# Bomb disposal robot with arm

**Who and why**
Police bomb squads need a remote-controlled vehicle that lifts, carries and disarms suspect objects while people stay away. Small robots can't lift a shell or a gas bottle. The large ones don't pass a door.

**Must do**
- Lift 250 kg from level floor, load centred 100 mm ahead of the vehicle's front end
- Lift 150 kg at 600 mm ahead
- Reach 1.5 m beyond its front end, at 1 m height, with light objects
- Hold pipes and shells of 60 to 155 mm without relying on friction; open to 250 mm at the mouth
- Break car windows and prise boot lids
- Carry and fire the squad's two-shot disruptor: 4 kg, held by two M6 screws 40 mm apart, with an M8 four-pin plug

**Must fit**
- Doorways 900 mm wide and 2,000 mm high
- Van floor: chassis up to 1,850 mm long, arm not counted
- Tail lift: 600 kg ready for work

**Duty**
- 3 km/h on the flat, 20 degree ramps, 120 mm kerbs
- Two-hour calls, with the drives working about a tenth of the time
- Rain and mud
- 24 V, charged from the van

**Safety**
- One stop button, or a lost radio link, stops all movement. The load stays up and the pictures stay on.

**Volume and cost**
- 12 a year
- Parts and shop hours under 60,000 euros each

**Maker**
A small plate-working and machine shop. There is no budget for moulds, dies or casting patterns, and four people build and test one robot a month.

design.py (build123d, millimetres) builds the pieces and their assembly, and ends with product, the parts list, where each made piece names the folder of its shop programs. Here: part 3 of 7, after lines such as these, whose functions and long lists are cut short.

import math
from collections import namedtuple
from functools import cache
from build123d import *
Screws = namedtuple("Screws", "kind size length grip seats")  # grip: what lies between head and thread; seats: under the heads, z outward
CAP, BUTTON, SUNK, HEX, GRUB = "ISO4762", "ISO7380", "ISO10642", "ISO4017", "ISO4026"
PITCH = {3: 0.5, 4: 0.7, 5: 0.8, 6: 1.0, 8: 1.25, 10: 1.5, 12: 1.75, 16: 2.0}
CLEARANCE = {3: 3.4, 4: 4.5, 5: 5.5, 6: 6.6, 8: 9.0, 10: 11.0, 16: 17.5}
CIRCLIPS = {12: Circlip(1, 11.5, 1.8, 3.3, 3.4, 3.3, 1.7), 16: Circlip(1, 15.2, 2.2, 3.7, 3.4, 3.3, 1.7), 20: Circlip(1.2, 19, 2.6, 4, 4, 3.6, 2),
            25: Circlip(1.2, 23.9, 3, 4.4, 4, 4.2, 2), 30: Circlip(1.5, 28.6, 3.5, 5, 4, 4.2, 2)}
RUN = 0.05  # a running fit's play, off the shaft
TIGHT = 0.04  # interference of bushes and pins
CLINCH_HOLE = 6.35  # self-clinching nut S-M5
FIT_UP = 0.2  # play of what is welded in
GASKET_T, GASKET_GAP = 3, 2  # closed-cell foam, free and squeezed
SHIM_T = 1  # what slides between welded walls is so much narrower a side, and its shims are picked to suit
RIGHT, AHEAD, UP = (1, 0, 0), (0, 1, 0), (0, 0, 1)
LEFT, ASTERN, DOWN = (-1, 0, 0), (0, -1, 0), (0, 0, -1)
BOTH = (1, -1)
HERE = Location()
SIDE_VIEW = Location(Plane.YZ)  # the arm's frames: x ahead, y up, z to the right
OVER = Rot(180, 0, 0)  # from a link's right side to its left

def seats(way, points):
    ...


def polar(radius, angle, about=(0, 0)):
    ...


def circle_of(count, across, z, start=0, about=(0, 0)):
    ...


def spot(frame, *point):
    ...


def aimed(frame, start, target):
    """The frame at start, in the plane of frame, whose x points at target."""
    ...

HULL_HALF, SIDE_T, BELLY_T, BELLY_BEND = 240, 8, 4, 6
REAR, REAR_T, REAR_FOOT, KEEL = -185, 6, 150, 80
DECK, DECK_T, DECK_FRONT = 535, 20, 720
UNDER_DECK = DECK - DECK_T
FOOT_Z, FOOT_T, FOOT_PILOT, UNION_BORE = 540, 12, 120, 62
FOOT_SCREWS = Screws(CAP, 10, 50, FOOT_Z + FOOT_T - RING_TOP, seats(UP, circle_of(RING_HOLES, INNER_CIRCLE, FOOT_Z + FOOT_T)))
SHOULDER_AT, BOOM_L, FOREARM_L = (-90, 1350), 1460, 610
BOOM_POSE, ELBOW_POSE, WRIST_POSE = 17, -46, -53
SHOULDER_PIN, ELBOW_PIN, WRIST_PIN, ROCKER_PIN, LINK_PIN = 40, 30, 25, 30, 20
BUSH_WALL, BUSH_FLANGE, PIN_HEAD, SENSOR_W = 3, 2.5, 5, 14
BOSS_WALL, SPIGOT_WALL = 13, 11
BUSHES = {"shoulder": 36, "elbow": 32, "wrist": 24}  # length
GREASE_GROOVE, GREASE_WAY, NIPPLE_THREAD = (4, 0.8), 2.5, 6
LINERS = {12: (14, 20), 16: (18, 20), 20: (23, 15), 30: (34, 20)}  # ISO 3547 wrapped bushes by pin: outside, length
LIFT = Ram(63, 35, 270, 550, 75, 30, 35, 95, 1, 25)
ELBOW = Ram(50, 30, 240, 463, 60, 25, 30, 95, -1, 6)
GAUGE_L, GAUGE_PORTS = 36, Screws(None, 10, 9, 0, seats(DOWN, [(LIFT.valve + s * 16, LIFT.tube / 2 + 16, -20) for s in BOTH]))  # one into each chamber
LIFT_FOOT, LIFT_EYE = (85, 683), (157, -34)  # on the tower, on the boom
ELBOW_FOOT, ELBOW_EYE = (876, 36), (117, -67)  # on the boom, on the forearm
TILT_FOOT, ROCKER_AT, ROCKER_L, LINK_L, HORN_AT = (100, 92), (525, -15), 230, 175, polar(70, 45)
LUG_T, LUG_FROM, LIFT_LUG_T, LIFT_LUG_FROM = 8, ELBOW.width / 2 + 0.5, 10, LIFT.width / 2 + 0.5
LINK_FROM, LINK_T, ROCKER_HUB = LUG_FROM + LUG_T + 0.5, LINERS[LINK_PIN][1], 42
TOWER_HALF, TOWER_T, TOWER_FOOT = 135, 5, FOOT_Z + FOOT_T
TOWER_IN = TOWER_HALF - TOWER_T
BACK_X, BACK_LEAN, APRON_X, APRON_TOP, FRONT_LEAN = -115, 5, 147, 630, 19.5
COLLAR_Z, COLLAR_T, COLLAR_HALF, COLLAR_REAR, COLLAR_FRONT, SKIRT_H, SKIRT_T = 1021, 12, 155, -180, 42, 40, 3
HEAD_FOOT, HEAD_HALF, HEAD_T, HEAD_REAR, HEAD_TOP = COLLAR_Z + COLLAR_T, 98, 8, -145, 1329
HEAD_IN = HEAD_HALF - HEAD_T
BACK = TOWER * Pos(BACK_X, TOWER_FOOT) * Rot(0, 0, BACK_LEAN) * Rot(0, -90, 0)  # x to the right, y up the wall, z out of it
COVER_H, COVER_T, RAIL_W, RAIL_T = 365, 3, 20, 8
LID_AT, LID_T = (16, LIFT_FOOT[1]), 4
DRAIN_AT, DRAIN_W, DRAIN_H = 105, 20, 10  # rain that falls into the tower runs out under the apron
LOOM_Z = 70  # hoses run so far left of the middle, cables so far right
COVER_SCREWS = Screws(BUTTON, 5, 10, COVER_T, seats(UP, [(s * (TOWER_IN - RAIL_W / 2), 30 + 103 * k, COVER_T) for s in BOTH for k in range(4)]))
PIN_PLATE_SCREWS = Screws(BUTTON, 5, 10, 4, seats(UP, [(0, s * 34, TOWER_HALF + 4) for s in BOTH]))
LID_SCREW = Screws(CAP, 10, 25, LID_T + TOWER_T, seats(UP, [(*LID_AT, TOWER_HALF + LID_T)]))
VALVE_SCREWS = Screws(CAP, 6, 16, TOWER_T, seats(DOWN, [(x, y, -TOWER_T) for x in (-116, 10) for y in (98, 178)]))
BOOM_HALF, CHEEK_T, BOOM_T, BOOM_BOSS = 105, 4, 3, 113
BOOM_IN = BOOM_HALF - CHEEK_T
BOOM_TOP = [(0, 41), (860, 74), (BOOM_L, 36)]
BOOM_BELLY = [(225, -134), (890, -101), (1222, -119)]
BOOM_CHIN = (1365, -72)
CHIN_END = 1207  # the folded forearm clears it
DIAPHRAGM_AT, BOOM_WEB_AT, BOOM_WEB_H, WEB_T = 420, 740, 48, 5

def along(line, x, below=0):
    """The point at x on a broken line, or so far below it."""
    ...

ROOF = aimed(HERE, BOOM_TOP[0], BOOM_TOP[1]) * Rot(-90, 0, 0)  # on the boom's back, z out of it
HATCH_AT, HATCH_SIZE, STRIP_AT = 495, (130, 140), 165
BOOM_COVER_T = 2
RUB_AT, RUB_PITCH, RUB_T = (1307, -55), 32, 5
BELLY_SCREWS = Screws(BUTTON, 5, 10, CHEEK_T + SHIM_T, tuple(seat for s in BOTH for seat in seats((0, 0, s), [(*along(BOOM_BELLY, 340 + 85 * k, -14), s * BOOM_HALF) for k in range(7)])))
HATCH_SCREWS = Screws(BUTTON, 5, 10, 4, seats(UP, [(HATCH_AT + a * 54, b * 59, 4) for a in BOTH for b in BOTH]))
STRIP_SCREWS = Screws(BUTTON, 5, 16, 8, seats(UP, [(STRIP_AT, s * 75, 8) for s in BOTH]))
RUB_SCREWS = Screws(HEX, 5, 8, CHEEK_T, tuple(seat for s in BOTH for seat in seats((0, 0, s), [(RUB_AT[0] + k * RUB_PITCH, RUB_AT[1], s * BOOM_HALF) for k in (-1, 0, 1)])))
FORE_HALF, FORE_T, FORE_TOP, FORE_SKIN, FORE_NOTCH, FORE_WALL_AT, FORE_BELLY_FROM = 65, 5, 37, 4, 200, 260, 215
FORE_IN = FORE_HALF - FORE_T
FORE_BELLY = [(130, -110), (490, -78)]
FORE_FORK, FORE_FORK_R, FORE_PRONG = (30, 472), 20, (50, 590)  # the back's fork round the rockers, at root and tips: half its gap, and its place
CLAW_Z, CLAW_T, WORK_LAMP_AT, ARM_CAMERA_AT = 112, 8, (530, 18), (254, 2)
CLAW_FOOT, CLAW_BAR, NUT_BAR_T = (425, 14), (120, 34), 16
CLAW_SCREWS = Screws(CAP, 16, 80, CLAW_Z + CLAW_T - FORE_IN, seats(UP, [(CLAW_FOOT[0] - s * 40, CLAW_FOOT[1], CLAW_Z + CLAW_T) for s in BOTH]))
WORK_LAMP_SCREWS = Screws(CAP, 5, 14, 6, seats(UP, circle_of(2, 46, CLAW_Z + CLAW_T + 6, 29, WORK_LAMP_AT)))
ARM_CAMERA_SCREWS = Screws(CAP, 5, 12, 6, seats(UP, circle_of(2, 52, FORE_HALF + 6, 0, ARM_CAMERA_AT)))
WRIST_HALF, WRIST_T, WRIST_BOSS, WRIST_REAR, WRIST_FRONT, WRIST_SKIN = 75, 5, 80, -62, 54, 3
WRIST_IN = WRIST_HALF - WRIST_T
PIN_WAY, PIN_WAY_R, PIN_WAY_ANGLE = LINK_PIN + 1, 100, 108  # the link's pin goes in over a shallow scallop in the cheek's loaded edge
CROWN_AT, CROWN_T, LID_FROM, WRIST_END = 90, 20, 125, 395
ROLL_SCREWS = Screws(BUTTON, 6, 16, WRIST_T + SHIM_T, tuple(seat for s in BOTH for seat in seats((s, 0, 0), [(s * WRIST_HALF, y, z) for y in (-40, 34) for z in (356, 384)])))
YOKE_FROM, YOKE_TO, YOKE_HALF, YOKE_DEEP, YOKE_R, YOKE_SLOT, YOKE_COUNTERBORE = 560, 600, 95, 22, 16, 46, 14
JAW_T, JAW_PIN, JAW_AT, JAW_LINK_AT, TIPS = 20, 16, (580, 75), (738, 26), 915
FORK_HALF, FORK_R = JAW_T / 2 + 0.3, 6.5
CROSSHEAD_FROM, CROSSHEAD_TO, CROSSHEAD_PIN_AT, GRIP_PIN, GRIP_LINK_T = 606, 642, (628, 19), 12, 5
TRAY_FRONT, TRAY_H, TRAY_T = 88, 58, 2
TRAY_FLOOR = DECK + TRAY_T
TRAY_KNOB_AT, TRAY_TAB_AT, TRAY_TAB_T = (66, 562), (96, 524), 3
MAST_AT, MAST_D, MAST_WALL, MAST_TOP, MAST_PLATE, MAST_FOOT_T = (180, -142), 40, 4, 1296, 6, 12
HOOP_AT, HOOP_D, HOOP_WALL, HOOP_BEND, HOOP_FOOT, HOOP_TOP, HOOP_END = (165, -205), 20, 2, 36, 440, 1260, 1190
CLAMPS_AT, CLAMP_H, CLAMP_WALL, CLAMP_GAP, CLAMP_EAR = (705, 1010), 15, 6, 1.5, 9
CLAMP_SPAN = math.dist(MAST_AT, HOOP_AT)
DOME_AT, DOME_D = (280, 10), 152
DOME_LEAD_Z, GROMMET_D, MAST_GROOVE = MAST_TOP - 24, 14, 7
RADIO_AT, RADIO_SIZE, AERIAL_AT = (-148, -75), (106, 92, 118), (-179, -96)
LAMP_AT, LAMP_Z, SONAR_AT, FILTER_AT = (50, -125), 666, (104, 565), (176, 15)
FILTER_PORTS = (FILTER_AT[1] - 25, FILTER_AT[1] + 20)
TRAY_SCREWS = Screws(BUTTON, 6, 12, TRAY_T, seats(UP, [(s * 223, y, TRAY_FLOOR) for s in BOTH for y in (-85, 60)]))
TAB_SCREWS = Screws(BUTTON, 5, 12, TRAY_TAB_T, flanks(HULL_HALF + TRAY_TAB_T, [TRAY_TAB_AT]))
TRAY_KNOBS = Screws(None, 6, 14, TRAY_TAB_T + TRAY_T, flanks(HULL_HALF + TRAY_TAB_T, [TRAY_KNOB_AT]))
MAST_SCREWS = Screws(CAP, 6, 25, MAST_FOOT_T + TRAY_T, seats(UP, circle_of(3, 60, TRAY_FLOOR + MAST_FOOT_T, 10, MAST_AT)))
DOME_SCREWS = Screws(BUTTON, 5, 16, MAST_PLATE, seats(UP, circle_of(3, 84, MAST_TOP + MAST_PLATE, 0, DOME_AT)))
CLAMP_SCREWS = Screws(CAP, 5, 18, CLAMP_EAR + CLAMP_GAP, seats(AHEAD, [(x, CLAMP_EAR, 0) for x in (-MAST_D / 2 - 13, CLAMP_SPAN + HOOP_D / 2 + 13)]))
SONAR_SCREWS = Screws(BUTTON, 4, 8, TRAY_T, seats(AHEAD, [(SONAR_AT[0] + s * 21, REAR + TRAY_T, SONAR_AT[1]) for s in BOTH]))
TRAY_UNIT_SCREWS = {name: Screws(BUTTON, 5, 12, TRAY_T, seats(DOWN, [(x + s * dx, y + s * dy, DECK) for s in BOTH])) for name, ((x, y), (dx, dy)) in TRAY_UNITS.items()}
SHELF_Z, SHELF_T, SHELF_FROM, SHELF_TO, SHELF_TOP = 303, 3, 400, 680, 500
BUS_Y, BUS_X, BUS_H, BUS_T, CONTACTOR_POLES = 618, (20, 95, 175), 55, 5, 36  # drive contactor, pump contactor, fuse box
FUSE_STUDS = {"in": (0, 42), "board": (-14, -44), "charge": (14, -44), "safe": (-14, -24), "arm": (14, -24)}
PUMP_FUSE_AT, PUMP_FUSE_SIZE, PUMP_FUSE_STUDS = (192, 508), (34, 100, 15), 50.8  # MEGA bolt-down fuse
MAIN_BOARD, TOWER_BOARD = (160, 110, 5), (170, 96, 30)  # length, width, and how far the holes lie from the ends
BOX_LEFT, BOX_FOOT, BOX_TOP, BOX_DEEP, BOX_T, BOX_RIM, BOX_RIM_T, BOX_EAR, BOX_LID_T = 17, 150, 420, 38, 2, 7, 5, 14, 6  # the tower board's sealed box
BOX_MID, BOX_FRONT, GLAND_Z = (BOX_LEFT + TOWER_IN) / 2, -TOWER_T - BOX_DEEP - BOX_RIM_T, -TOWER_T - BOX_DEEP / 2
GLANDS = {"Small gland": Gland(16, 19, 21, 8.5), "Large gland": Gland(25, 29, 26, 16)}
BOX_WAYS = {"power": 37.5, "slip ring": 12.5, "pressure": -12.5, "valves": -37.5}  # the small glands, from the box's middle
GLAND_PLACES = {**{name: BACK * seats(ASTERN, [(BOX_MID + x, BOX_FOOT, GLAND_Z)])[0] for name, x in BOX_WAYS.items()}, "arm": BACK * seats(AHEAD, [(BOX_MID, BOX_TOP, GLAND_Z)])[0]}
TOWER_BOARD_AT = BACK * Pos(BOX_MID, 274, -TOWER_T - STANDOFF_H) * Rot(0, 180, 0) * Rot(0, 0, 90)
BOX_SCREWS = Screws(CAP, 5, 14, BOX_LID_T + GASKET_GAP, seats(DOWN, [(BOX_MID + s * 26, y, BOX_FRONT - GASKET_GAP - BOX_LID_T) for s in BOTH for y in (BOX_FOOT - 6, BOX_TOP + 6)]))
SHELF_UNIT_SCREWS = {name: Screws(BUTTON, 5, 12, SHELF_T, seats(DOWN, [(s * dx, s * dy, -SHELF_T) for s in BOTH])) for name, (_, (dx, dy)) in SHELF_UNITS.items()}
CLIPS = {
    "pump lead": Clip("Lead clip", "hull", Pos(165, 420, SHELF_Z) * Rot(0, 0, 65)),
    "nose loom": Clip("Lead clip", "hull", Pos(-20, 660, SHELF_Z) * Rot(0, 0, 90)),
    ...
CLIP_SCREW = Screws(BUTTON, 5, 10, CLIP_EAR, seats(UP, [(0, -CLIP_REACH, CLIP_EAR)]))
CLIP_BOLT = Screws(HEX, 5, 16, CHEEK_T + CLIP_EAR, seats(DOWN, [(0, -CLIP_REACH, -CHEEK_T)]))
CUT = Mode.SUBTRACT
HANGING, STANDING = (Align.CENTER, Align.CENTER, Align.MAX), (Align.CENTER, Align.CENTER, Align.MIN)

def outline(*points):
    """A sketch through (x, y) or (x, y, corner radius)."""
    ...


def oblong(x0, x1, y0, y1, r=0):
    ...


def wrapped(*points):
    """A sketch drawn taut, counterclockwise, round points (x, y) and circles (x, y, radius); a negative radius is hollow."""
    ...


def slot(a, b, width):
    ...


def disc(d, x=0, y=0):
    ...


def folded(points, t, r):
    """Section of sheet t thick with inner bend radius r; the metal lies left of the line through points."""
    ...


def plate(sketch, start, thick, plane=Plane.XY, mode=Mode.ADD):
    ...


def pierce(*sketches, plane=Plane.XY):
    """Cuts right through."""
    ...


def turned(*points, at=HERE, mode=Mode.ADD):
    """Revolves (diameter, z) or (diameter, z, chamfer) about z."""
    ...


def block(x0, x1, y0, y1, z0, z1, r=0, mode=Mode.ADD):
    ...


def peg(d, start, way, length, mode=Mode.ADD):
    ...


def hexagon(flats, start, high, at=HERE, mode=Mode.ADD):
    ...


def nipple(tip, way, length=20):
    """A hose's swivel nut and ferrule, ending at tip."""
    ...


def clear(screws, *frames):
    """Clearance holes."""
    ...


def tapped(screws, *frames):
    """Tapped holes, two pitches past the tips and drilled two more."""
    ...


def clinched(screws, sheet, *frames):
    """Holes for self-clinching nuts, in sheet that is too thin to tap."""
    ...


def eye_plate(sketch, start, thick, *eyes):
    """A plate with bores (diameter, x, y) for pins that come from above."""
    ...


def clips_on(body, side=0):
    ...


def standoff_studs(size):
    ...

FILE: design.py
def make_contactor():
    with BuildPart() as part:
        block(-25, 25, -30, 30, 0, BUS_H, 8)
        for s in BOTH:
            peg(8, (0, s * CONTACTOR_POLES / 2, BUS_H), UP, 16)
        tapped(SHELF_UNIT_SCREWS["drive contactor"])
    return part.part


def make_fuse_box():
    with BuildPart() as part:
        block(-22, 22, -54, 54, 0, BUS_H, 5)
        peg(8, (0, 0, BUS_H), UP, 16)
        for name, (x, y) in FUSE_STUDS.items():
            peg(10 if name == "in" else 4, (x, y, BUS_H), UP, 12)
        tapped(SHELF_UNIT_SCREWS["fuses"])
    return part.part


def make_pump_fuse():
    wide, long, high = PUMP_FUSE_SIZE
    with BuildPart() as part:
        block(-wide / 2, wide / 2, -long / 2, long / 2, 0, high, 5)
        for s in BOTH:
            peg(8, (0, s * PUMP_FUSE_STUDS / 2, high), UP, 16)
        tapped(SHELF_UNIT_SCREWS["pump fuse"])
    return part.part


def make_bus_bar():
    with BuildPart() as part:
        plate(slot((BUS_X[0], BUS_Y), (BUS_X[2], BUS_Y), 25), SHELF_Z + BUS_H, BUS_T)
        pierce(*[disc(CLEARANCE[8], x, BUS_Y) for x in BUS_X])
    return part.part


# ======================================================================== tray and mast
SONAR_WAY = (SONAR_AT[0], REAR + 45)  # where its lead goes down


def make_tray():
    top, relief = DECK + TRAY_H, 2.5 * TRAY_T
    with BuildPart() as part:
        plate(folded([(-HULL_HALF, top), (-HULL_HALF, DECK), (HULL_HALF, DECK), (HULL_HALF, top)], TRAY_T, TRAY_T), relief - TRAY_FRONT, TRAY_FRONT - REAR - 2 * relief, Plane.XZ)
        plate(folded([(REAR, top), (REAR, DECK), (TRAY_FRONT, DECK), (TRAY_FRONT, top)], TRAY_T, TRAY_T), relief - HULL_HALF, 2 * (HULL_HALF - relief), Plane.YZ)
        for s in BOTH:  # the side walls run on to close the corners
            block(s * (HULL_HALF - TRAY_T), s * HULL_HALF, REAR, TRAY_FRONT, DECK + 8, top)
        pierce(oblong(RADIO_AT[0] - 12, RADIO_AT[0] + 12, RADIO_AT[1] - 42, RADIO_AT[1] - 18, 8), disc(12.5, *LAMP_AT), disc(GROMMET_D, *SONAR_WAY), disc(24, *MAST_AT),
               *[slot((FILTER_AT[0] - 20, y), (FILTER_AT[0] + 4, y), 26) for y in FILTER_PORTS])
        peg(9, (SONAR_AT[0], REAR, SONAR_AT[1]), AHEAD, TRAY_T, CUT)
        for screws in (TRAY_SCREWS, TRAY_KNOBS, MAST_SCREWS, SONAR_SCREWS, *TRAY_UNIT_SCREWS.values()):
            clear(screws)
    return part.part


def make_tray_tab():
    y, z = TRAY_TAB_AT
    with BuildPart() as part:  # stays the tray's side wall
        plate(wrapped((*TRAY_KNOB_AT, 14), (y - 16, z + 10, -6), (y, z - 2, 10), (y, z + 18, 10)), HULL_HALF, TRAY_TAB_T, Plane.YZ)
        clear(TAB_SCREWS)
        clear(TRAY_KNOBS)
    return part.part


def make_tray_knob():
    with BuildPart() as part:
        turned((0, -TRAY_KNOBS.length), (TRAY_KNOBS.size, -TRAY_KNOBS.length, 0.6), (TRAY_KNOBS.size, 0), (32, 0), (32, 9, 2), (18, 9), (16, 7), (0, 7))
    return part.part


def make_radio():
    (x, y), (wide, long, high) = RADIO_AT, RADIO_SIZE
    with BuildPart() as part:
        block(x - wide / 2, x + wide / 2, y - long / 2, y + long / 2, TRAY_FLOOR, TRAY_FLOOR + high, 4)
        peg(12, (x, y - 30, TRAY_FLOOR), DOWN, 12)
        peg(16, (*AERIAL_AT, TRAY_FLOOR + high), DOWN, 14, CUT)
        tapped(TRAY_UNIT_SCREWS["radio"])
    return part.part


def make_aerial_base():
    with BuildPart() as part:
        turned((0, -12), (16, -12, 1), (16, 0), (40, 0, 1), (40, 165), (0, 165))
    return part.part


def make_aerial_whip():
    with BuildPart() as part:
        turned((0, 165), (46, 165), (46, 184, 5), (12, 194), (5, 215), (4, 530), (11, 532), (11, 546, 3), (0, 546))
    return part.part


def make_rear_lamp():
    x, y = LAMP_AT
    with BuildPart() as part:
        block(x - 28, x + 28, y - 14, y + 14, TRAY_FLOOR, TRAY_FLOOR + 18, 5)
        block(x - 16, x + 16, y - 9, y + 9, TRAY_FLOOR, LAMP_Z - 20, 3)
        loft([Plane.XZ.offset(-y + d) * oblong(x - w, x + w, LAMP_Z - h, LAMP_Z + h, 14) for d, w, h in ((22, 58, 40), (0, 58, 40), (-32, 40, 26))], ruled=True)
        tapped(TRAY_UNIT_SCREWS["lamp"])
    return part.part


def make_rear_lamp_lens():
    x, y = LAMP_AT
    with BuildPart() as part:
        plate(oblong(x - 56, x + 56, LAMP_Z - 38, LAMP_Z + 38, 13), 22 - y, 10, Plane.XZ)
        fillet(part.edges().group_by(Axis.Y)[0], 6)
    return part.part


def make_sonar():
    x, z = SONAR_AT
    with BuildPart() as part:
        plate(outline((x - 25, z - 16, 5), (x + 25, z - 16, 5), (x + 32, z + 16, 5), (x - 32, z + 16, 5)), -REAR, 12, Plane.XZ)
        for place in seats(ASTERN, [(x + s * 11, REAR - 12, z) for s in BOTH]):
            turned((13, 0), (18, 0), (18, 4), (13, 4), at=place)
        tapped(SONAR_SCREWS)
    return part.part


FILTER_BOWL_AT, FILTER_TOP, FILTER_PORT_Z = (FILTER_AT[0] + 8, FILTER_AT[1] + 20), 622, UNDER_DECK - 18


def make_filter_block():
    x, y = FILTER_AT
    with BuildPart() as part:
        block(x - 34, x + 32, y - 55, y + 55, TRAY_FLOOR, FILTER_TOP, 3)
        turned((0, FILTER_TOP), (30, FILTER_TOP), (30, 672, 2), (12, 672), (12, 682), (0, 682), at=Pos(x - 8, y - 34))  # unloading valve
        turned((0, FILTER_TOP), (16, FILTER_TOP), (16, 676, 2), (0, 676), at=Pos(x + 22, y + 47))  # test point
        with BuildLine():  # pipe to the clogging indicator
            FilletPolyline((x + 22, y - 10, FILTER_TOP), (x + 22, y - 10, 728), (x - 26, y - 10, 728), (x - 26, y - 10, FILTER_TOP), radius=12)
        sweep(Pos(0, 0, FILTER_TOP) * disc(8, x + 22, y - 10))
        for port in FILTER_PORTS:
            block(x - 8, x + 8, port - 8, port + 8, FILTER_PORT_Z - 8, TRAY_FLOOR)
            nipple((x - 28, port, FILTER_PORT_Z), LEFT)
        peg(30, (*FILTER_BOWL_AT, FILTER_TOP), DOWN, 16, CUT)
        tapped(TRAY_UNIT_SCREWS["filter"])
    return part.part


def make_filter_bowl():
    with BuildPart() as part:
        turned((0, -12), (30, -12, 1), (30, 0), (42, 0), (42, 74, 6), (0, 74))
        hexagon(17, 74, 10)
    return part.part


def make_grommet(groove, d):
    with BuildPart() as part:
        turned((d, -groove - 1.5, 1), (18, -groove - 1.5, 1), (18, -groove), (GROMMET_D, -groove), (GROMMET_D, 0), (18, 0), (18, 1.5, 1), (d, 1.5, 1))
    return part.part


def make_mast():
    with BuildPart() as part:
        plate(disc(MAST_D), TRAY_FLOOR + MAST_FOOT_T, MAST_TOP - TRAY_FLOOR - MAST_FOOT_T)
        pierce(disc(MAST_D - 2 * MAST_WALL))
        peg(GROMMET_D, (0, 0, DOME_LEAD_Z), RIGHT, MAST_D, CUT)
    return part.part


def make_mast_foot():
    with BuildPart() as part:
        plate(disc(77, *MAST_AT), TRAY_FLOOR, MAST_FOOT_T)
        pierce(disc(24, *MAST_AT))
        clear(MAST_SCREWS)
    return part.part


def make_mast_head():
    with BuildPart() as part:
        plate(wrapped((*MAST_AT, 28), (*DOME_AT, 60)), MAST_TOP, MAST_PLATE)
        clear(DOME_SCREWS)
    return part.part


def make_dome_camera():
    with BuildPart() as part:
        turned((0, MAST_TOP), (DOME_D, MAST_TOP, 4), (DOME_D, MAST_TOP - 54, 3), (0, MAST_TOP - 54), at=Pos(*DOME_AT))
        tapped(DOME_SCREWS)
    return part.part


def make_dome():
    with BuildPart() as part:
        revolve(Plane.XZ * outline((0, MAST_TOP - 54), (62, MAST_TOP - 54), (50, MAST_TOP - 170, 48), (0, MAST_TOP - 170)), axis=Axis.Z)
    return part.part


def make_hoop_plug():
    rib = HOOP_D - 2 * HOOP_WALL + 0.2
    with BuildPart() as part:  # its three barbed ribs are drawn as one land
        turned((0, -10), (rib, -10, 1), (rib, 0), (HOOP_D, 0), (HOOP_D, 3, 1), (0, 3))
    return part.part


def make_hoop():
    with BuildPart() as part:
        with BuildLine(Plane.XZ):
            Line((0, HOOP_FOOT), (0, HOOP_TOP))
            CenterArc((-HOOP_BEND, HOOP_TOP), HOOP_BEND, 0, 180)
            Line((-2 * HOOP_BEND, HOOP_TOP), (-2 * HOOP_BEND, HOOP_END))
        with BuildSketch(Plane.XY.offset(HOOP_FOOT)):
            Circle(HOOP_D / 2)
            Circle(HOOP_D / 2 - HOOP_WALL, mode=CUT)
        sweep()
    return part.part


def clamp_outline():
    mast, hoop = MAST_D / 2 + CLAMP_WALL, HOOP_D / 2 + CLAMP_WALL
    with BuildSketch(mode=Mode.PRIVATE) as flat:
        add([oblong(-mast - 14, CLAMP_SPAN + hoop + 14, -CLAMP_EAR, CLAMP_EAR, 2), disc(2 * mast), disc(2 * hoop, CLAMP_SPAN)])
        fillet([v for v in flat.vertices() if -mast < v.X < CLAMP_SPAN + hoop], 3.5)
    return flat.face()


def make_hoop_clamp():
    with BuildPart() as part:  # a slit collar at each end
        plate(clamp_outline(), -CLAMP_H / 2, CLAMP_H)
        pierce(disc(MAST_D + RUN), disc(HOOP_D + RUN, CLAMP_SPAN), oblong(-60, 0, -CLAMP_GAP, CLAMP_GAP), oblong(CLAMP_SPAN, CLAMP_SPAN + 60, -CLAMP_GAP, CLAMP_GAP))
        clear(CLAMP_SCREWS)
        tapped(CLAMP_SCREWS)
    return part.part


# ======================================================================== pins, bosses and cylinders of the arm
# pin, from, shoulder, to; the spigot is the end that passes through the cheek
SHOULDER_EYE, ELBOW_EYE_BOSS, WRIST_EYE = (SHOULDER_PIN, 58, HEAD_IN, HEAD_HALF), (ELBOW_PIN, HEAD_HALF, FORE_HALF, 55), (WRIST_PIN, 38, FORE_IN, FORE_HALF)
HINGES = {"shoulder": (SHOULDER_PIN, BOOM_BOSS), "elbow": (ELBOW_PIN, BOOM_BOSS), "ram foot": (ELBOW.pin, BOOM_BOSS), "wrist": (WRIST_PIN, WRIST_BOSS), "rocker": (ROCKER_PIN, FORE_HALF)}  # pin, half its grip
CLEVIS_PINS = {"lift eye": (LIFT.pin, LIFT_LUG_FROM + LIFT_LUG_T), "elbow eye": (ELBOW.pin, LUG_FROM + LUG_T), "tilt foot": (LINK_PIN, LUG_FROM + LUG_T), "link": (LINK_PIN, LINK_FROM + LINK_T),
               "jaw": (JAW_PIN, YOKE_DEEP), "grip": (GRIP_PIN, FORK_HALF + GRIP_LINK_T)}
SENSOR_FACES = {"shoulder": (SHOULDER_PIN, SHOULDER_EYE[1]), "elbow": (ELBOW_PIN, ELBOW_EYE_BOSS[3]), "wrist": (WRIST_PIN, WRIST_EYE[1])}
BUSH_FACES = {"shoulder": HEAD_HALF, "elbow": HEAD_HALF, "wrist": FORE_HALF}
END_PLAY = 0.3


def keeper_screws(hinge):
    pin, half = HINGES[hinge]
    return Screws(BUTTON, 4, 12 if hinge == "rocker" else 16, PIN_HEAD, seats(UP, circle_of(2, pin + 13, half + PIN_HEAD)))


def sensor_screws(joint):
    pin, face = SENSOR_FACES[joint]
    return Screws(CAP, 4, 16, SENSOR_W - 4, seats(DOWN, circle_of(2, pin + 15, face - SENSOR_W + 4, 90)))


def boss_hole(pin, x=0, y=0):
    return disc(pin + 2 * SPIGOT_WALL + FIT_UP, x, y)


def boss(sizes, inside, screws):
    pin, start, shoulder, end = sizes
    with BuildPart() as part:  # bored in line after welding
        turned((inside, start, 0.8), (pin + 2 * BOSS_WALL, start, 1), (pin + 2 * BOSS_WALL, shoulder), (pin + 2 * SPIGOT_WALL, shoulder), (pin + 2 * SPIGOT_WALL, end, 0.5), (inside, end, 0.8))
        tapped(screws)
    return part.part


def make_tower_boss():
    return boss(SHOULDER_EYE, SHOULDER_PIN + 2 * BUSH_WALL, sensor_screws("shoulder"))


def make_forearm_elbow_boss():
    return boss(ELBOW_EYE_BOSS, ELBOW_PIN + 2 * BUSH_WALL, sensor_screws("elbow"))


def make_forearm_wrist_boss():
    return boss(WRIST_EYE, WRIST_PIN + 2 * BUSH_WALL, sensor_screws("wrist"))


def make_boom_shoulder_boss():
    return boss((SHOULDER_PIN, BOOM_BOSS, BOOM_HALF, BOOM_IN), SHOULDER_PIN, keeper_screws("shoulder"))

def make_boom_elbow_boss():
    return boss((ELBOW_PIN, BOOM_BOSS, BOOM_HALF, BOOM_IN), ELBOW_PIN, keeper_screws("elbow"))


def make_boom_ram_boss():
    return boss((ELBOW.pin, BOOM_BOSS, BOOM_HALF, BOOM_IN), ELBOW.pin, keeper_screws("ram foot"))


def make_rocker_boss():
    return boss((ROCKER_PIN, LINK_FROM, FORE_IN, FORE_HALF), ROCKER_PIN, keeper_screws("rocker"))


def make_wrist_boss():
    return boss((WRIST_PIN, WRIST_BOSS, WRIST_HALF, FORE_HALF + 3), WRIST_PIN, keeper_screws("wrist"))


def grease_groove(hinge):
    """Diameter and both edges of the groove in a joint's bush."""
    (wide, deep), middle = GREASE_GROOVE, BUSH_FACES[hinge] - BUSHES[hinge] / 2
    return HINGES[hinge][0] + 2 * deep, middle - wide / 2, middle + wide / 2


def bush_blank(hinge):
    """Bored over size by what it closes when pressed in; its flange is the joint's thrust washer."""
    pin, face, length = HINGES[hinge][0], BUSH_FACES[hinge], BUSHES[hinge]
    inner, outer = pin + TIGHT, pin + 2 * BUSH_WALL + TIGHT
    turned((inner, face - length, 0.5), (outer, face - length, 0.8), (outer, face), (pin + 18, face), (pin + 18, face + BUSH_FLANGE, 0.8), (inner, face + BUSH_FLANGE, 0.8))


def bush(hinge):
    d, start, end = grease_groove(hinge)
    with BuildPart() as part:
        bush_blank(hinge)
        plate(disc(d), start, end - start, mode=CUT)
    return part.part


def make_shoulder_bush():
    return bush("shoulder")


def make_elbow_bush():
    return bush("elbow")


def make_wrist_bush():
    return bush("wrist")


def make_liner(pin):
    outer, length = LINERS[pin]
    with BuildPart() as part:
        turned((pin, 0), (outer + TIGHT, 0, 0.4), (outer + TIGHT, length, 0.4), (pin, length))
    return part.part


def make_grease_nipple():
    with BuildPart() as part:
        hexagon(7, 0, 3)
        peg(NIPPLE_THREAD, (0, 0, 0), DOWN, 6)
        turned((0, 1.5), (2, 1.5), (6, 3), (0, 3), mode=CUT)
    return part.part


def nipple_seats(hinge):
    half = HINGES[hinge][1]
    return Pos(0, 0, half + PIN_HEAD), OVER * Pos(0, 0, half)


def grease_outlets(hinge):
    """Where the pin's cross holes open into the bushes' grooves."""
    return [(0, HINGES[hinge][0] / 2, s * (BUSH_FACES[hinge] - BUSHES[hinge] / 2)) for s in BOTH] if hinge in BUSHES else []


def pin_blank(hinge):
    (pin, half), core = HINGES[hinge], NIPPLE_THREAD - PITCH[NIPPLE_THREAD]
    turned((0, -half), (pin - RUN, -half, 1), (pin - RUN, half, 0.4), (pin + 24, half), (pin + 24, half + PIN_HEAD, 1), (0, half + PIN_HEAD))
    for seat, (_, _, z) in zip(nipple_seats(hinge), grease_outlets(hinge)):
        deep = abs(seat.position.Z - z) + GREASE_WAY
        turned((0, 0), (NIPPLE_THREAD, 0), (NIPPLE_THREAD, -9), (core, -9), (core, -deep), (0, -deep - 0.3 * core), at=seat, mode=CUT)


def hinge_pin(hinge):
    with BuildPart() as part:
        pin_blank(hinge)
        for outlet in grease_outlets(hinge):
            peg(GREASE_WAY, outlet, ASTERN, outlet[1], CUT)
        clear(keeper_screws(hinge))
    return part.part


def make_shoulder_pin():
    return hinge_pin("shoulder")


def make_elbow_pin():
    return hinge_pin("elbow")


def make_ram_foot_pin():
    return hinge_pin("ram foot")


def make_wrist_pin():
    return hinge_pin("wrist")


def make_rocker_pin():
    return hinge_pin("rocker")


def clevis_pin(name):
    pin, half = CLEVIS_PINS[name]
    (thick, groove), d, near = CIRCLIPS[pin][:2], pin - RUN, -half - END_PLAY
    with BuildPart() as part:  # groove to DIN 471; the land under the head is pressed in
        turned((0, near - 5), (d, near - 5, 1), (d, near - thick - 0.1), (groove, near - thick - 0.1), (groove, near), (d, near),
               (d, half - 5), (pin + TIGHT, half - 5), (pin + TIGHT, half, 0.4), (pin + 7, half), (pin + 7, half + 3, 0.8), (0, half + 3))
    return part.part


def make_lift_eye_pin():
    return clevis_pin("lift eye")


def make_elbow_eye_pin():
    return clevis_pin("elbow eye")


def make_tilt_foot_pin():
    return clevis_pin("tilt foot")


def make_link_pin():
    (thick, groove), d, near, land = CIRCLIPS[LINK_PIN][:2], LINK_PIN - RUN, CLEVIS_PINS["link"][1] + END_PLAY, LUG_FROM + LUG_T
    end = [(0, near + 5), (d, near + 5, 1), (d, near + thick + 0.1), (groove, near + thick + 0.1), (groove, near), (d, near)]
    with BuildPart() as part:  # grooves to DIN 471; its land is pressed into the rocker or horn, so that only the links' liners turn on it
        turned(*[(across, -z, *edge) for across, z, *edge in end], (d, LUG_FROM), (LINK_PIN + TIGHT, LUG_FROM), (LINK_PIN + TIGHT, land), (d, land), *end[::-1])
    return part.part


def make_jaw_pin():
    return clevis_pin("jaw")


def make_grip_pin():
    return clevis_pin("grip")


def make_lift_foot_pin():
    d, shoulder, end = LIFT.pin - RUN, TOWER_HALF - END_PLAY, TOWER_HALF + 16
    with BuildPart() as part:  # its shoulders lie between the two pin plates
        turned((0, -end), (24, -end, 1), (24, -shoulder, END_PLAY), (d, -shoulder, 1), (d, shoulder, 1), (24, shoulder, END_PLAY), (24, end, 1), (0, end))
    return part.part


SENSOR_LEADS = {"shoulder": 245, "elbow": -10, "wrist": 215}  # the way each lead leaves


def make_sensor(joint):
    pin, face = SENSOR_FACES[joint]
    with BuildPart() as part:
        turned((pin + 6.1, face - SENSOR_W), (pin + 24, face - SENSOR_W, 1), (pin + 24, face), (pin + 6.1, face), (pin + 6.1, face - 5), (pin + 8, face - 7), (pin + 6.1, face - 9))
        peg(9, (*polar(pin / 2 + 10, SENSOR_LEADS[joint]), face - SENSOR_W / 2), (*polar(1, SENSOR_LEADS[joint]), 0), 6)
        clear(sensor_screws(joint))
        with Locations(*sensor_screws(joint).seats):
            Cylinder(3.7, 4, align=STANDING, mode=CUT)
    return part.part


def make_sensor_rotor(joint):
    pin, face = SENSOR_FACES[joint]
    with BuildPart() as part:  # its spring collar grips the pin
        turned((pin - RUN - TIGHT, face - SENSOR_W, 0.5), (pin + 6, face - SENSOR_W), (pin + 6, face - 9), (pin + 7.9, face - 7), (pin + 6, face - 5), (pin + 6, face - 1), (pin - RUN - TIGHT, face - 1, 0.5))
    return part.part


def ram_ports(ram):
    """Where the two hoses start."""
    return [(ram.valve + ram.ports * 52, ram.tube / 2 + 18, s * 10) for s in BOTH]


def make_barrel(ram):
    neck, front, r = ram.pin + 5, ram.closed - ram.extension - ram.pin - 17, ram.tube / 2
    room = neck + 20 + 0.7 * ram.bore + ram.stroke
    with BuildPart() as part:  # x along the cylinder, z along its pins
        turned((0, neck), (ram.tube, neck, 2), (ram.tube, front - 12), (ram.tube - 2, front - 11), (ram.tube, front - 10), (ram.tube, front, 2), (ram.rod + 0.1, front),
               (ram.rod + 0.1, room), (ram.bore, room), (ram.bore, neck + 20), (0, neck + 20), at=Rot(0, 90, 0))
        plate(wrapped((0, 0, ram.pin), (neck + 1, -0.7 * ram.pin), (neck + 1, 0.7 * ram.pin)), -ram.width / 2, ram.width)
        pierce(disc(ram.pin + 0.05))
        block(ram.valve - 32, ram.valve + 32, r - 4, r + 30, -20, 20, 3)  # counterbalance valves
        peg(8, (ram.valve, r + 5, 0), RIGHT, room - ram.valve)  # pipe to the rod end
        peg(16, (room + 2, r - 3, 0), AHEAD, 14)
        for port in ram_ports(ram):
            nipple(port, (ram.ports, 0, 0))
        if ram is LIFT:
            tapped(GAUGE_PORTS)
    return part.part


def make_pressure_sensor():
    with BuildPart() as part:
        hexagon(19, 0, 8)
        turned((0, -GAUGE_PORTS.length), (GAUGE_PORTS.size, -GAUGE_PORTS.length, 1), (GAUGE_PORTS.size, 0), (18, 0), (18, GAUGE_L, 3), (0, GAUGE_L))
    return part.part


def make_rod(ram):
    tail = ram.pin + 25 - ram.closed
    with BuildPart() as part:  # its eye lies at the origin
        turned((0, tail), (ram.bore - 0.1, tail), (ram.bore - 0.1, tail + 0.7 * ram.bore), (ram.rod, tail + 0.7 * ram.bore), (ram.rod, -ram.pin - 4, 2), (0, -ram.pin - 4), at=Rot(0, 90, 0))
        plate(wrapped((0, 0, ram.pin), (-ram.pin - 5, 0.6 * ram.pin), (-ram.pin - 5, -0.6 * ram.pin)), -ram.width / 2, ram.width)
        pierce(disc(ram.pin + 0.05))
    return part.part


# ======================================================================== tower
TOWER_H = COLLAR_Z - TOWER_FOOT


def make_tower_foot():
    with BuildPart() as part:
        block(-TOWER_HALF, TOWER_HALF, BACK_X - 8, APRON_X, FOOT_Z, TOWER_FOOT, 2)
        pierce(disc(FOOT_PILOT + 0.4))
        clear(FOOT_SCREWS)
    return part.part


def tower_side(start):
    rear = BACK_X - 5
    plate(outline((rear, TOWER_FOOT), (APRON_X, TOWER_FOOT), (APRON_X, APRON_TOP), (APRON_X - (COLLAR_Z - APRON_TOP) * math.tan(math.radians(FRONT_LEAN)), COLLAR_Z),
                  (rear - TOWER_H * math.tan(math.radians(BACK_LEAN)), COLLAR_Z)), start, TOWER_T)
    pierce(disc(LIFT.pin + 0.6, *LIFT_FOOT))
    tapped(PIN_PLATE_SCREWS, Pos(*LIFT_FOOT), Pos(*LIFT_FOOT) * OVER)


def make_tower_right_side():
    with BuildPart() as part:
        tower_side(TOWER_IN)
        pierce(disc(18, LID_AT[0], LID_AT[1] + 21))  # for the grease gun
        clear(LID_SCREW)
    return part.part


def make_tower_left_side():
    with BuildPart() as part:
        tower_side(-TOWER_HALF)
        pierce(slot((-70, 595), (10, 595), 44))  # hose way
    return part.part


def make_tower_back():
    with BuildPart() as part:
        block(-TOWER_IN, TOWER_IN, 0, TOWER_H + 1.3, -TOWER_T, 0)
        pierce(oblong(-105, -2, 110, 182, 6))  # behind the valve bank
        clear(VALVE_SCREWS)
        tapped(standoff_studs(TOWER_BOARD), BACK.inverse() * TOWER_BOARD_AT)
    return part.part


def box_frame(start, thick, play=0):
    block(BOX_LEFT, TOWER_IN - play, BOX_FOOT - BOX_EAR, BOX_TOP + BOX_EAR, start, start + thick, 2)


def box_opening():
    pierce(oblong(BOX_LEFT + BOX_RIM, TOWER_IN - BOX_RIM, BOX_FOOT + BOX_RIM, BOX_TOP - BOX_RIM, 5))


def make_box_wall():
    with BuildPart() as part:  # the tower's back and right side are the box's other walls
        plate(folded([(TOWER_IN, BOX_TOP), (BOX_LEFT, BOX_TOP), (BOX_LEFT, BOX_FOOT), (TOWER_IN, BOX_FOOT)], BOX_T, 2), -TOWER_T - BOX_DEEP, BOX_DEEP)
        for name, place in GLAND_PLACES.items():
            plate(disc(GLANDS["Small gland" if name in BOX_WAYS else "Large gland"].thread + 0.3), -BOX_T, BOX_T, Plane(BACK.inverse() * place), CUT)
    return part.part


def make_box_rim():
    with BuildPart() as part:
        box_frame(BOX_FRONT, BOX_RIM_T)
        box_opening()
        tapped(BOX_SCREWS)
    return part.part


def make_box_gasket():
    with BuildPart() as part:
        box_frame(BOX_FRONT - GASKET_GAP, GASKET_T, 1.5)
        box_opening()
        clear(BOX_SCREWS._replace(grip=BOX_LID_T + GASKET_T))
    return part.part


def make_box_lid():
    with BuildPart() as part:
        box_frame(BOX_FRONT - BOX_SCREWS.grip, BOX_LID_T, 1.5)
        clear(BOX_SCREWS)
    return part.part


def make_gland(name):
    d, flats, high, way = GLANDS[name]
    with BuildPart() as part:
        turned((0, -8), (d, -8), (d, 0), (flats - 1, 0), (flats - 1, high, 3), (0, high))
        hexagon(flats, 0, 4)
        hexagon(flats, 8, high - 12)
        pierce(disc(way))
    return part.part


def make_gland_nut(name):
    with BuildPart() as part:
        hexagon(GLANDS[name].flats, 0, 3)
        pierce(disc(GLANDS[name].thread))
    return part.part


def make_tower_apron():
    with BuildPart() as part:
        block(APRON_X - TOWER_T, APRON_X, TOWER_FOOT, APRON_TOP - 2, -TOWER_IN, TOWER_IN)
        pierce(*[oblong(TOWER_FOOT - DRAIN_H, TOWER_FOOT + DRAIN_H, s * DRAIN_AT - DRAIN_W / 2, s * DRAIN_AT + DRAIN_W / 2, 5) for s in BOTH], plane=Plane.YZ)
    return part.part


def make_cover_rail():
    with BuildPart() as part:
        block(TOWER_IN - RAIL_W, TOWER_IN, 15, COVER_H - 10, -RAIL_T, 0)
        tapped(COVER_SCREWS)
    return part.part


def make_tower_cover():
    with BuildPart() as part:
        plate(outline((-TOWER_HALF, 0, 2), (TOWER_HALF, 0, 2), (TOWER_HALF, COVER_H, 2), (46, COVER_H, 2), (46, 50, 25), (-46, 50, 25), (-46, COVER_H, 2), (-TOWER_HALF, COVER_H, 2)), 0, COVER_T)
        clear(COVER_SCREWS)
    return part.part


def make_lift_lug():
    with BuildPart() as part:
        eye_plate(wrapped((58, TOWER_FOOT), (130, TOWER_FOOT), (*LIFT_FOOT, 31)), LIFT_LUG_FROM, LIFT_LUG_T, (LIFT.pin, *LIFT_FOOT))
    return part.part


def make_pin_plate():
    with BuildPart() as part:
        block(-38, 38, -46, 46, TOWER_HALF, TOWER_HALF + PIN_PLATE_SCREWS.grip, 3)
        pierce(disc(24.5))
        clear(PIN_PLATE_SCREWS)
    return part.part


def make_grease_lid():
    x, y = LID_AT
    with BuildPart() as part:  # swings aside on its screw
        block(x - 24, x + 24, y - 34, y + 34, TOWER_HALF, TOWER_HALF + LID_T, 3)
        clear(LID_SCREW)
    return part.part


def make_collar():
    with BuildPart() as part:
        plate(outline((-COLLAR_HALF, COLLAR_REAR, 7), (COLLAR_HALF, COLLAR_REAR, 7), (COLLAR_HALF, COLLAR_FRONT), (48, COLLAR_FRONT), (48, -25, 30), (-48, -25, 30), (-48, COLLAR_FRONT),
                      (-COLLAR_HALF, COLLAR_FRONT)), COLLAR_Z, COLLAR_T, Plane.ZX)
        pierce(oblong(LOOM_Z - 18, LOOM_Z + 18, -138, -100, 14), plane=Plane.ZX)  # cable way
    return part.part


def make_collar_skirt():
    with BuildPart() as part:
        plate(folded([(-COLLAR_HALF, COLLAR_FRONT), (-COLLAR_HALF, COLLAR_REAR), (COLLAR_HALF, COLLAR_REAR), (COLLAR_HALF, COLLAR_FRONT)], SKIRT_T, 4), COLLAR_Z - SKIRT_H, SKIRT_H, Plane.ZX)
        clinched(CLIP_SCREW, SKIRT_T, CLIPS["tower hoses"].place)
    return part.part


def make_head_cheek():
    with BuildPart() as part:
        plate(wrapped((HEAD_REAR, HEAD_FOOT), (COLLAR_FRONT, HEAD_FOOT), (*SHOULDER_AT, 42), (HEAD_REAR + 8, HEAD_TOP), (HEAD_REAR, HEAD_TOP)), HEAD_IN, HEAD_T)
        pierce(boss_hole(SHOULDER_PIN, *SHOULDER_AT))
    return part.part


def make_head_back():
    with BuildPart() as part:
        block(HEAD_REAR, HEAD_REAR + TOWER_T, HEAD_FOOT, HEAD_TOP, -HEAD_IN, HEAD_IN)
        pierce(*[oblong(HEAD_FOOT + 55, HEAD_TOP - 8, s * 40, s * (HEAD_IN - 5), 12) for s in BOTH], plane=Plane.YZ)  # hoses and cables swing in these
        tapped(CLIP_SCREW, CLIPS["tower cables"].place, CLIPS["shoulder lead"].place)
    return part.part


def make_head_web():
    with BuildPart() as part:
        block(-55, -55 + TOWER_T, HEAD_FOOT + 60, HEAD_FOOT + 125, -HEAD_IN, HEAD_IN)
    return part.part


def make_head_bar():
    with BuildPart() as part:
        block(HEAD_REAR - 15, HEAD_REAR + 5, HEAD_TOP, HEAD_TOP + 50, -115, 115)
    return part.part


VALVE_ARM_PORTS = {name: [(x, 210, z) for z in (22, 46)] for name, x in (("elbow", -45), ("wrist", -70), ("grip", -95))}
VALVE_LIFT_PORTS = [(x, 177, -24) for x in (-15, -40)]
VALVE_FEED_WAY = (*polar(1, 150), 0)
VALVE_FEED_PORTS = [(-186, 178, z) for z in (18, 46)]
VALVE_SOCKET, ACCUMULATOR_AT = (-85, 135, -14), (-145, 190, 39)


def make_valve_bank():
    with BuildPart() as part:
        block(-165, 20, 85, 190, 6, 62, 3)
        block(-126, 20, 85, 190, 0, 6, 3)
        for x in range(-95, -19, 25):  # two solenoids a section
            for y in (112, 162):
                turned((0, 62), (23, 62), (23, 92, 2), (0, 92), at=Pos(x, y))
        for ports in VALVE_ARM_PORTS.values():
            for port in ports:
                nipple(port, AHEAD)
        for x, y, z in VALVE_LIFT_PORTS:
            block(x - 8, x + 8, y - 36, y - 20, z - 8, 0)
            nipple((x, y, z), AHEAD)
        for port in VALVE_FEED_PORTS:
            nipple(port, VALVE_FEED_WAY, 30)
        peg(17, VALVE_SOCKET, UP, 14)
        peg(18, ACCUMULATOR_AT, ASTERN, 16, CUT)
        tapped(VALVE_SCREWS)
    return part.part


def make_accumulator():
    with BuildPart() as part:
        peg(18, (0, 0, -14), UP, 74)
        hexagon(27, 0, 14)
        revolve(Plane.XZ * outline((0, 55), (32, 55, 28), (32, 210, 28), (0, 210)), axis=Axis.Z)
        peg(16, (0, 0, 208), UP, 14)
    return part.part


# ======================================================================== boom
def make_boom_cheek():
    with BuildPart() as part:
        plate(wrapped((0, 0, BOOM_TOP[0][1]), *BOOM_BELLY, BOOM_CHIN, (BOOM_L, 0, BOOM_TOP[2][1]), BOOM_TOP[1]), BOOM_IN, CHEEK_T)
        pierce(boss_hole(SHOULDER_PIN), boss_hole(ELBOW_PIN, BOOM_L), boss_hole(ELBOW.pin, *ELBOW_FOOT))
        clear(BELLY_SCREWS)
        clear(RUB_SCREWS)
        clear(CLIP_BOLT, *clips_on("boom", 1))
    return part.part


def make_boom_back():
    with BuildPart() as part:
        plate(folded([along(BOOM_TOP, BOOM_L - 45), BOOM_TOP[1], along(BOOM_TOP, 30)], BOOM_T, 6), -BOOM_IN, 2 * BOOM_IN)
        plate(oblong(HATCH_AT - 45, HATCH_AT + 45, -50, 50, 15), -10, 20, Plane(ROOF), CUT)  # hand hole
        clinched(HATCH_SCREWS, BOOM_T, ROOF)
        clinched(STRIP_SCREWS, BOOM_T, ROOF)
    return part.part


def make_boom_lever():
    with BuildPart() as part:
        eye_plate(wrapped((0, 0, 35), (*LIFT_EYE, 32), (DIAPHRAGM_AT, -30), along(BOOM_TOP, DIAPHRAGM_AT, BOOM_T + 0.01), along(BOOM_TOP, 32, BOOM_T + 0.01)),
                  LIFT_LUG_FROM, LIFT_LUG_T, (SHOULDER_PIN, 0, 0), (LIFT.pin, *LIFT_EYE))
    return part.part


def make_boom_diaphragm():
    with BuildPart() as part:
        block(DIAPHRAGM_AT, DIAPHRAGM_AT + WEB_T, along(BOOM_BELLY, DIAPHRAGM_AT, -30)[1], along(BOOM_TOP, DIAPHRAGM_AT, BOOM_T + 0.01)[1], -BOOM_IN, BOOM_IN)
        pierce(*[slot((-45, s * 68), (-10, s * 68), 44) for s in BOTH], plane=Plane.YZ)
    return part.part


def make_boom_lug():
    with BuildPart() as part:
        eye_plate(wrapped((*ELBOW_FOOT, 26), *[along(BOOM_TOP, x, BOOM_T + 0.03) for x in (892, BOOM_TOP[1][0], BOOM_WEB_AT)], along(BOOM_TOP, BOOM_WEB_AT, 36)), LUG_FROM, LUG_T, (ELBOW.pin, *ELBOW_FOOT))
    return part.part


def make_boom_web():
    start = BOOM_WEB_AT - WEB_T
    with BuildPart() as part:  # stands where the elbow cylinder's line meets the boom's back
        block(start, BOOM_WEB_AT, along(BOOM_TOP, start, BOOM_WEB_H)[1], along(BOOM_TOP, start, BOOM_T + 0.01)[1], -BOOM_IN, BOOM_IN)
    return part.part


def make_boom_chin():
    with BuildPart() as part:
        plate(folded([BOOM_BELLY[1], along(BOOM_BELLY, CHIN_END)], BOOM_T, 0), -BOOM_IN, 2 * BOOM_IN)
    return part.part


def make_boom_cover():
    start, end, half = along(BOOM_BELLY, 320), along(BOOM_BELLY, 885), BOOM_IN - SHIM_T
    with BuildPart() as part:
        plate(folded([(24, half), (0, half), (0, -half), (24, -half)], BOOM_COVER_T, 2), 0, math.dist(start, end), Plane(aimed(HERE, start, end) * SIDE_VIEW))
        clinched(BELLY_SCREWS, BOOM_COVER_T)
    return part.part


def make_boom_shim():
    with BuildPart() as part:
        plate(slot(*[tuple(BELLY_SCREWS.seats[k].position)[:2] for k in (0, -1)], 20), BOOM_IN - SHIM_T, SHIM_T)
        clear(BELLY_SCREWS)
    return part.part


def make_rub_strip():
    x, y = RUB_AT
    with BuildPart() as part:  # hoses and cables slide on it as the elbow bends
        plate(slot((x - RUB_PITCH, y), (x + RUB_PITCH, y), 20), BOOM_IN - RUB_T, RUB_T)
        tapped(RUB_SCREWS)
    return part.part


def make_clinch_nut():
    with BuildPart() as part:  # the sheet flows into its knurl and groove, drawn as a press fit
        turned((5, -1.4), (CLINCH_HOLE + TIGHT, -1.4, 0.2), (CLINCH_HOLE + TIGHT, 0), (8.7, 0), (8.7, 2, 0.3), (5, 2))
    return part.part


def make_boom_hatch():
    long, wide = HATCH_SIZE
    with BuildPart() as part:
        block(HATCH_AT - long / 2, HATCH_AT + long / 2, -wide / 2, wide / 2, 0, HATCH_SCREWS.grip, 10)
        clear(HATCH_SCREWS)
    return part.part


def make_boom_strip():
    with BuildPart() as part:
        block(STRIP_AT - 15, STRIP_AT + 15, -90, 90, 0, STRIP_SCREWS.grip, 3)
        clear(STRIP_SCREWS)
    return part.part


# ======================================================================== forearm
def forearm_cheek(side):
    plate(wrapped((0, 0, FORE_TOP), (85, -98), *FORE_BELLY, (FOREARM_L, 0, FORE_TOP)), FORE_IN if side > 0 else -FORE_HALF, FORE_T)
    pierce(boss_hole(ELBOW_PIN), boss_hole(WRIST_PIN, FOREARM_L), boss_hole(ROCKER_PIN, *ROCKER_AT), disc(38, *ELBOW_EYE))
    tapped(CLIP_SCREW, *[place for place in clips_on("forearm", side) if place is not CLIPS["firing lead"].place])


def make_forearm_right_cheek():
    with BuildPart() as part:
        forearm_cheek(1)
        pierce(slot((75, -18), (135, -32), 16), slot((452, -60), (490, -57), 14))  # for the sensors' leads
        clear(CLAW_SCREWS)
        tapped(ARM_CAMERA_SCREWS)
    return part.part


def make_forearm_left_cheek():
    with BuildPart() as part:
        forearm_cheek(-1)
    return part.part


def make_forearm_back():
    notch = LUG_FROM + LUG_T
    right = [(notch, FORE_NOTCH), (notch, 50), (FORE_IN, 50), (FORE_IN, FORE_PRONG[1]), FORE_PRONG, (*FORE_FORK, FORE_FORK_R)]
    with BuildPart() as part:  # its prongs stiffen the cheeks from the rocker's pin to the wrist's
        plate(outline(*right, *[(-across, *rest) for across, *rest in right[::-1]]), FORE_TOP - FORE_SKIN, FORE_SKIN, Plane.ZX)
    return part.part


def make_forearm_belly():
    with BuildPart() as part:
        plate(folded([along(FORE_BELLY, FORE_BELLY_FROM), along(FORE_BELLY, 470)], FORE_SKIN, 0), -FORE_IN, 2 * FORE_IN)
        tapped(CLIP_SCREW, CLIPS["firing lead"].place)
    return part.part


def on_forearm_belly(x):
    return along(FORE_BELLY, x, -FORE_SKIN - 0.03)


def make_forearm_wall():
    with BuildPart() as part:
        block(FORE_WALL_AT, FORE_WALL_AT + WEB_T, on_forearm_belly(FORE_WALL_AT + WEB_T)[1], FORE_TOP - FORE_SKIN, -FORE_IN, FORE_IN)
    return part.part


def make_forearm_lug():
    roof = FORE_TOP - FORE_SKIN
    with BuildPart() as part:  # its tail leads both cylinders' forces into back, belly and wall, each in its own plane
        eye_plate(wrapped((*ELBOW_EYE, 26), (190, -74), on_forearm_belly(FORE_BELLY_FROM), on_forearm_belly(FORE_WALL_AT), (FORE_WALL_AT, roof), (FORE_NOTCH, roof),
                          (FORE_NOTCH, FORE_TOP), (134, 66, -12), (*TILT_FOOT, 21), (55, FORE_TOP), (55, 15)),
                  LUG_FROM, LUG_T, (ELBOW.pin, *ELBOW_EYE), (LINK_PIN, *TILT_FOOT))
    return part.part


def bar_link(length, eye, width, start, thick):
    with BuildPart() as part:
        eye_plate(slot((0, 0), (length, 0), width), start, thick, (eye, 0, 0), (eye, length, 0))
    return part.part


def make_rocker():
    with BuildPart() as part:  # arched over the wrist's pin
        eye_plate(wrapped((0, 0, 29), (83, -45, -40), (ROCKER_L, 0, 20), (83, -25, 60)), LUG_FROM, LUG_T, (LINK_PIN, ROCKER_L, 0))
        pierce(disc(ROCKER_HUB + FIT_UP))
    return part.part


def make_rocker_hub():
    d, half = LINERS[ROCKER_PIN][0], LUG_FROM + LUG_T
    with BuildPart() as part:  # bored after welding
        turned((d, -half, 0.8), (ROCKER_HUB, -half, 1), (ROCKER_HUB, -LUG_FROM), (ROCKER_HUB + 4, -LUG_FROM), (ROCKER_HUB + 4, LUG_FROM), (ROCKER_HUB, LUG_FROM), (ROCKER_HUB, half, 1), (d, half, 0.8))
    return part.part


def make_wrist_link():
    return bar_link(LINK_L, LINERS[LINK_PIN][0], 40, LINK_FROM, LINK_T)


def make_claw():
    with BuildPart() as part:  # prises boot lids and breaks glass
        plate(wrapped((385, 14, 18), (*WORK_LAMP_AT, 36), (640, 43), (810, 89, 2), (784, 100, -4), (856, 124, 2), (650, 111, 20)), CLAW_Z, CLAW_T)
        pierce(disc(14, *WORK_LAMP_AT))
        clear(CLAW_SCREWS)
        tapped(WORK_LAMP_SCREWS)
    return part.part


def claw_bar(start, end, holes):
    (x, y), (long, wide) = CLAW_FOOT, CLAW_BAR
    with BuildPart() as part:
        block(x - long / 2, x + long / 2, y - wide / 2, y + wide / 2, start, end)
        holes(CLAW_SCREWS)
    return part.part


def make_claw_spacer():
    return claw_bar(FORE_HALF, CLAW_Z, clear)


def make_claw_backing():
    return claw_bar(FORE_IN - NUT_BAR_T, FORE_IN, tapped)


def make_work_lamp():
    foot = CLAW_Z + CLAW_T
    arm = Pos(*WORK_LAMP_AT, foot) * Rot(0, 0, 90 - BOOM_POSE - ELBOW_POSE)
    with BuildPart() as part:
        plate(disc(58, *WORK_LAMP_AT), foot, WORK_LAMP_SCREWS.grip)
        with BuildLine():
            FilletPolyline(arm.position, spot(arm, 0, 0, 46), spot(arm, 125, 0, 46), radius=34)
        sweep(arm * disc(34))
        with Locations(arm * Pos(142, 0, 46)):
            Sphere(35)
        peg(48, spot(arm, 142, 0, 46), (1, -0.4, 0), 36)
        clear(WORK_LAMP_SCREWS)
    return part.part


def make_arm_camera():
    x, y = ARM_CAMERA_AT
    with BuildPart() as part:
        plate(disc(66, x, y), FORE_HALF, ARM_CAMERA_SCREWS.grip)
        peg(36, (x, y, FORE_HALF), UP, 70)
        plate(wrapped((x, y, 22), (x - 5, y + 62, 36)), FORE_HALF + 66, 8)  # yoke
        turned((0, -60), (58, -60, 8), (58, 42), (66, 44), (66, 62), (54, 62), (50, 52), (0, 52), at=Pos(x - 5, y + 62, FORE_HALF + 38) * Rot(0, 90, 0))
        peg(22, (x - 5, y + 62, FORE_HALF + 74), UP, 8)
        clear(ARM_CAMERA_SCREWS)
    return part.part


# ======================================================================== wrist and roll
ROLL_IN_WRIST = Rot(0, 90, 0)


def wrist_cheek(side):
    plate(wrapped((0, 0, 34), (LID_FROM, WRIST_REAR), (WRIST_END, WRIST_REAR), (WRIST_END, WRIST_FRONT), (CROWN_AT, WRIST_FRONT)), WRIST_IN if side > 0 else -WRIST_HALF, WRIST_T)
    pierce(boss_hole(WRIST_PIN))
    clear(ROLL_SCREWS, ROLL_IN_WRIST)
    tapped(CLIP_SCREW, *clips_on("wrist", side))


def make_wrist_right_cheek():
    with BuildPart() as part:
        wrist_cheek(1)
        pierce(slot((170, 16), (215, 16), 40), disc(2 * PIN_WAY_R, *polar(PIN_WAY_R - PIN_WAY / 2, PIN_WAY_ANGLE, HORN_AT)))  # cable way, and the way in for the link's pin
    return part.part


def make_wrist_left_cheek():
    with BuildPart() as part:
        wrist_cheek(-1)
    return part.part
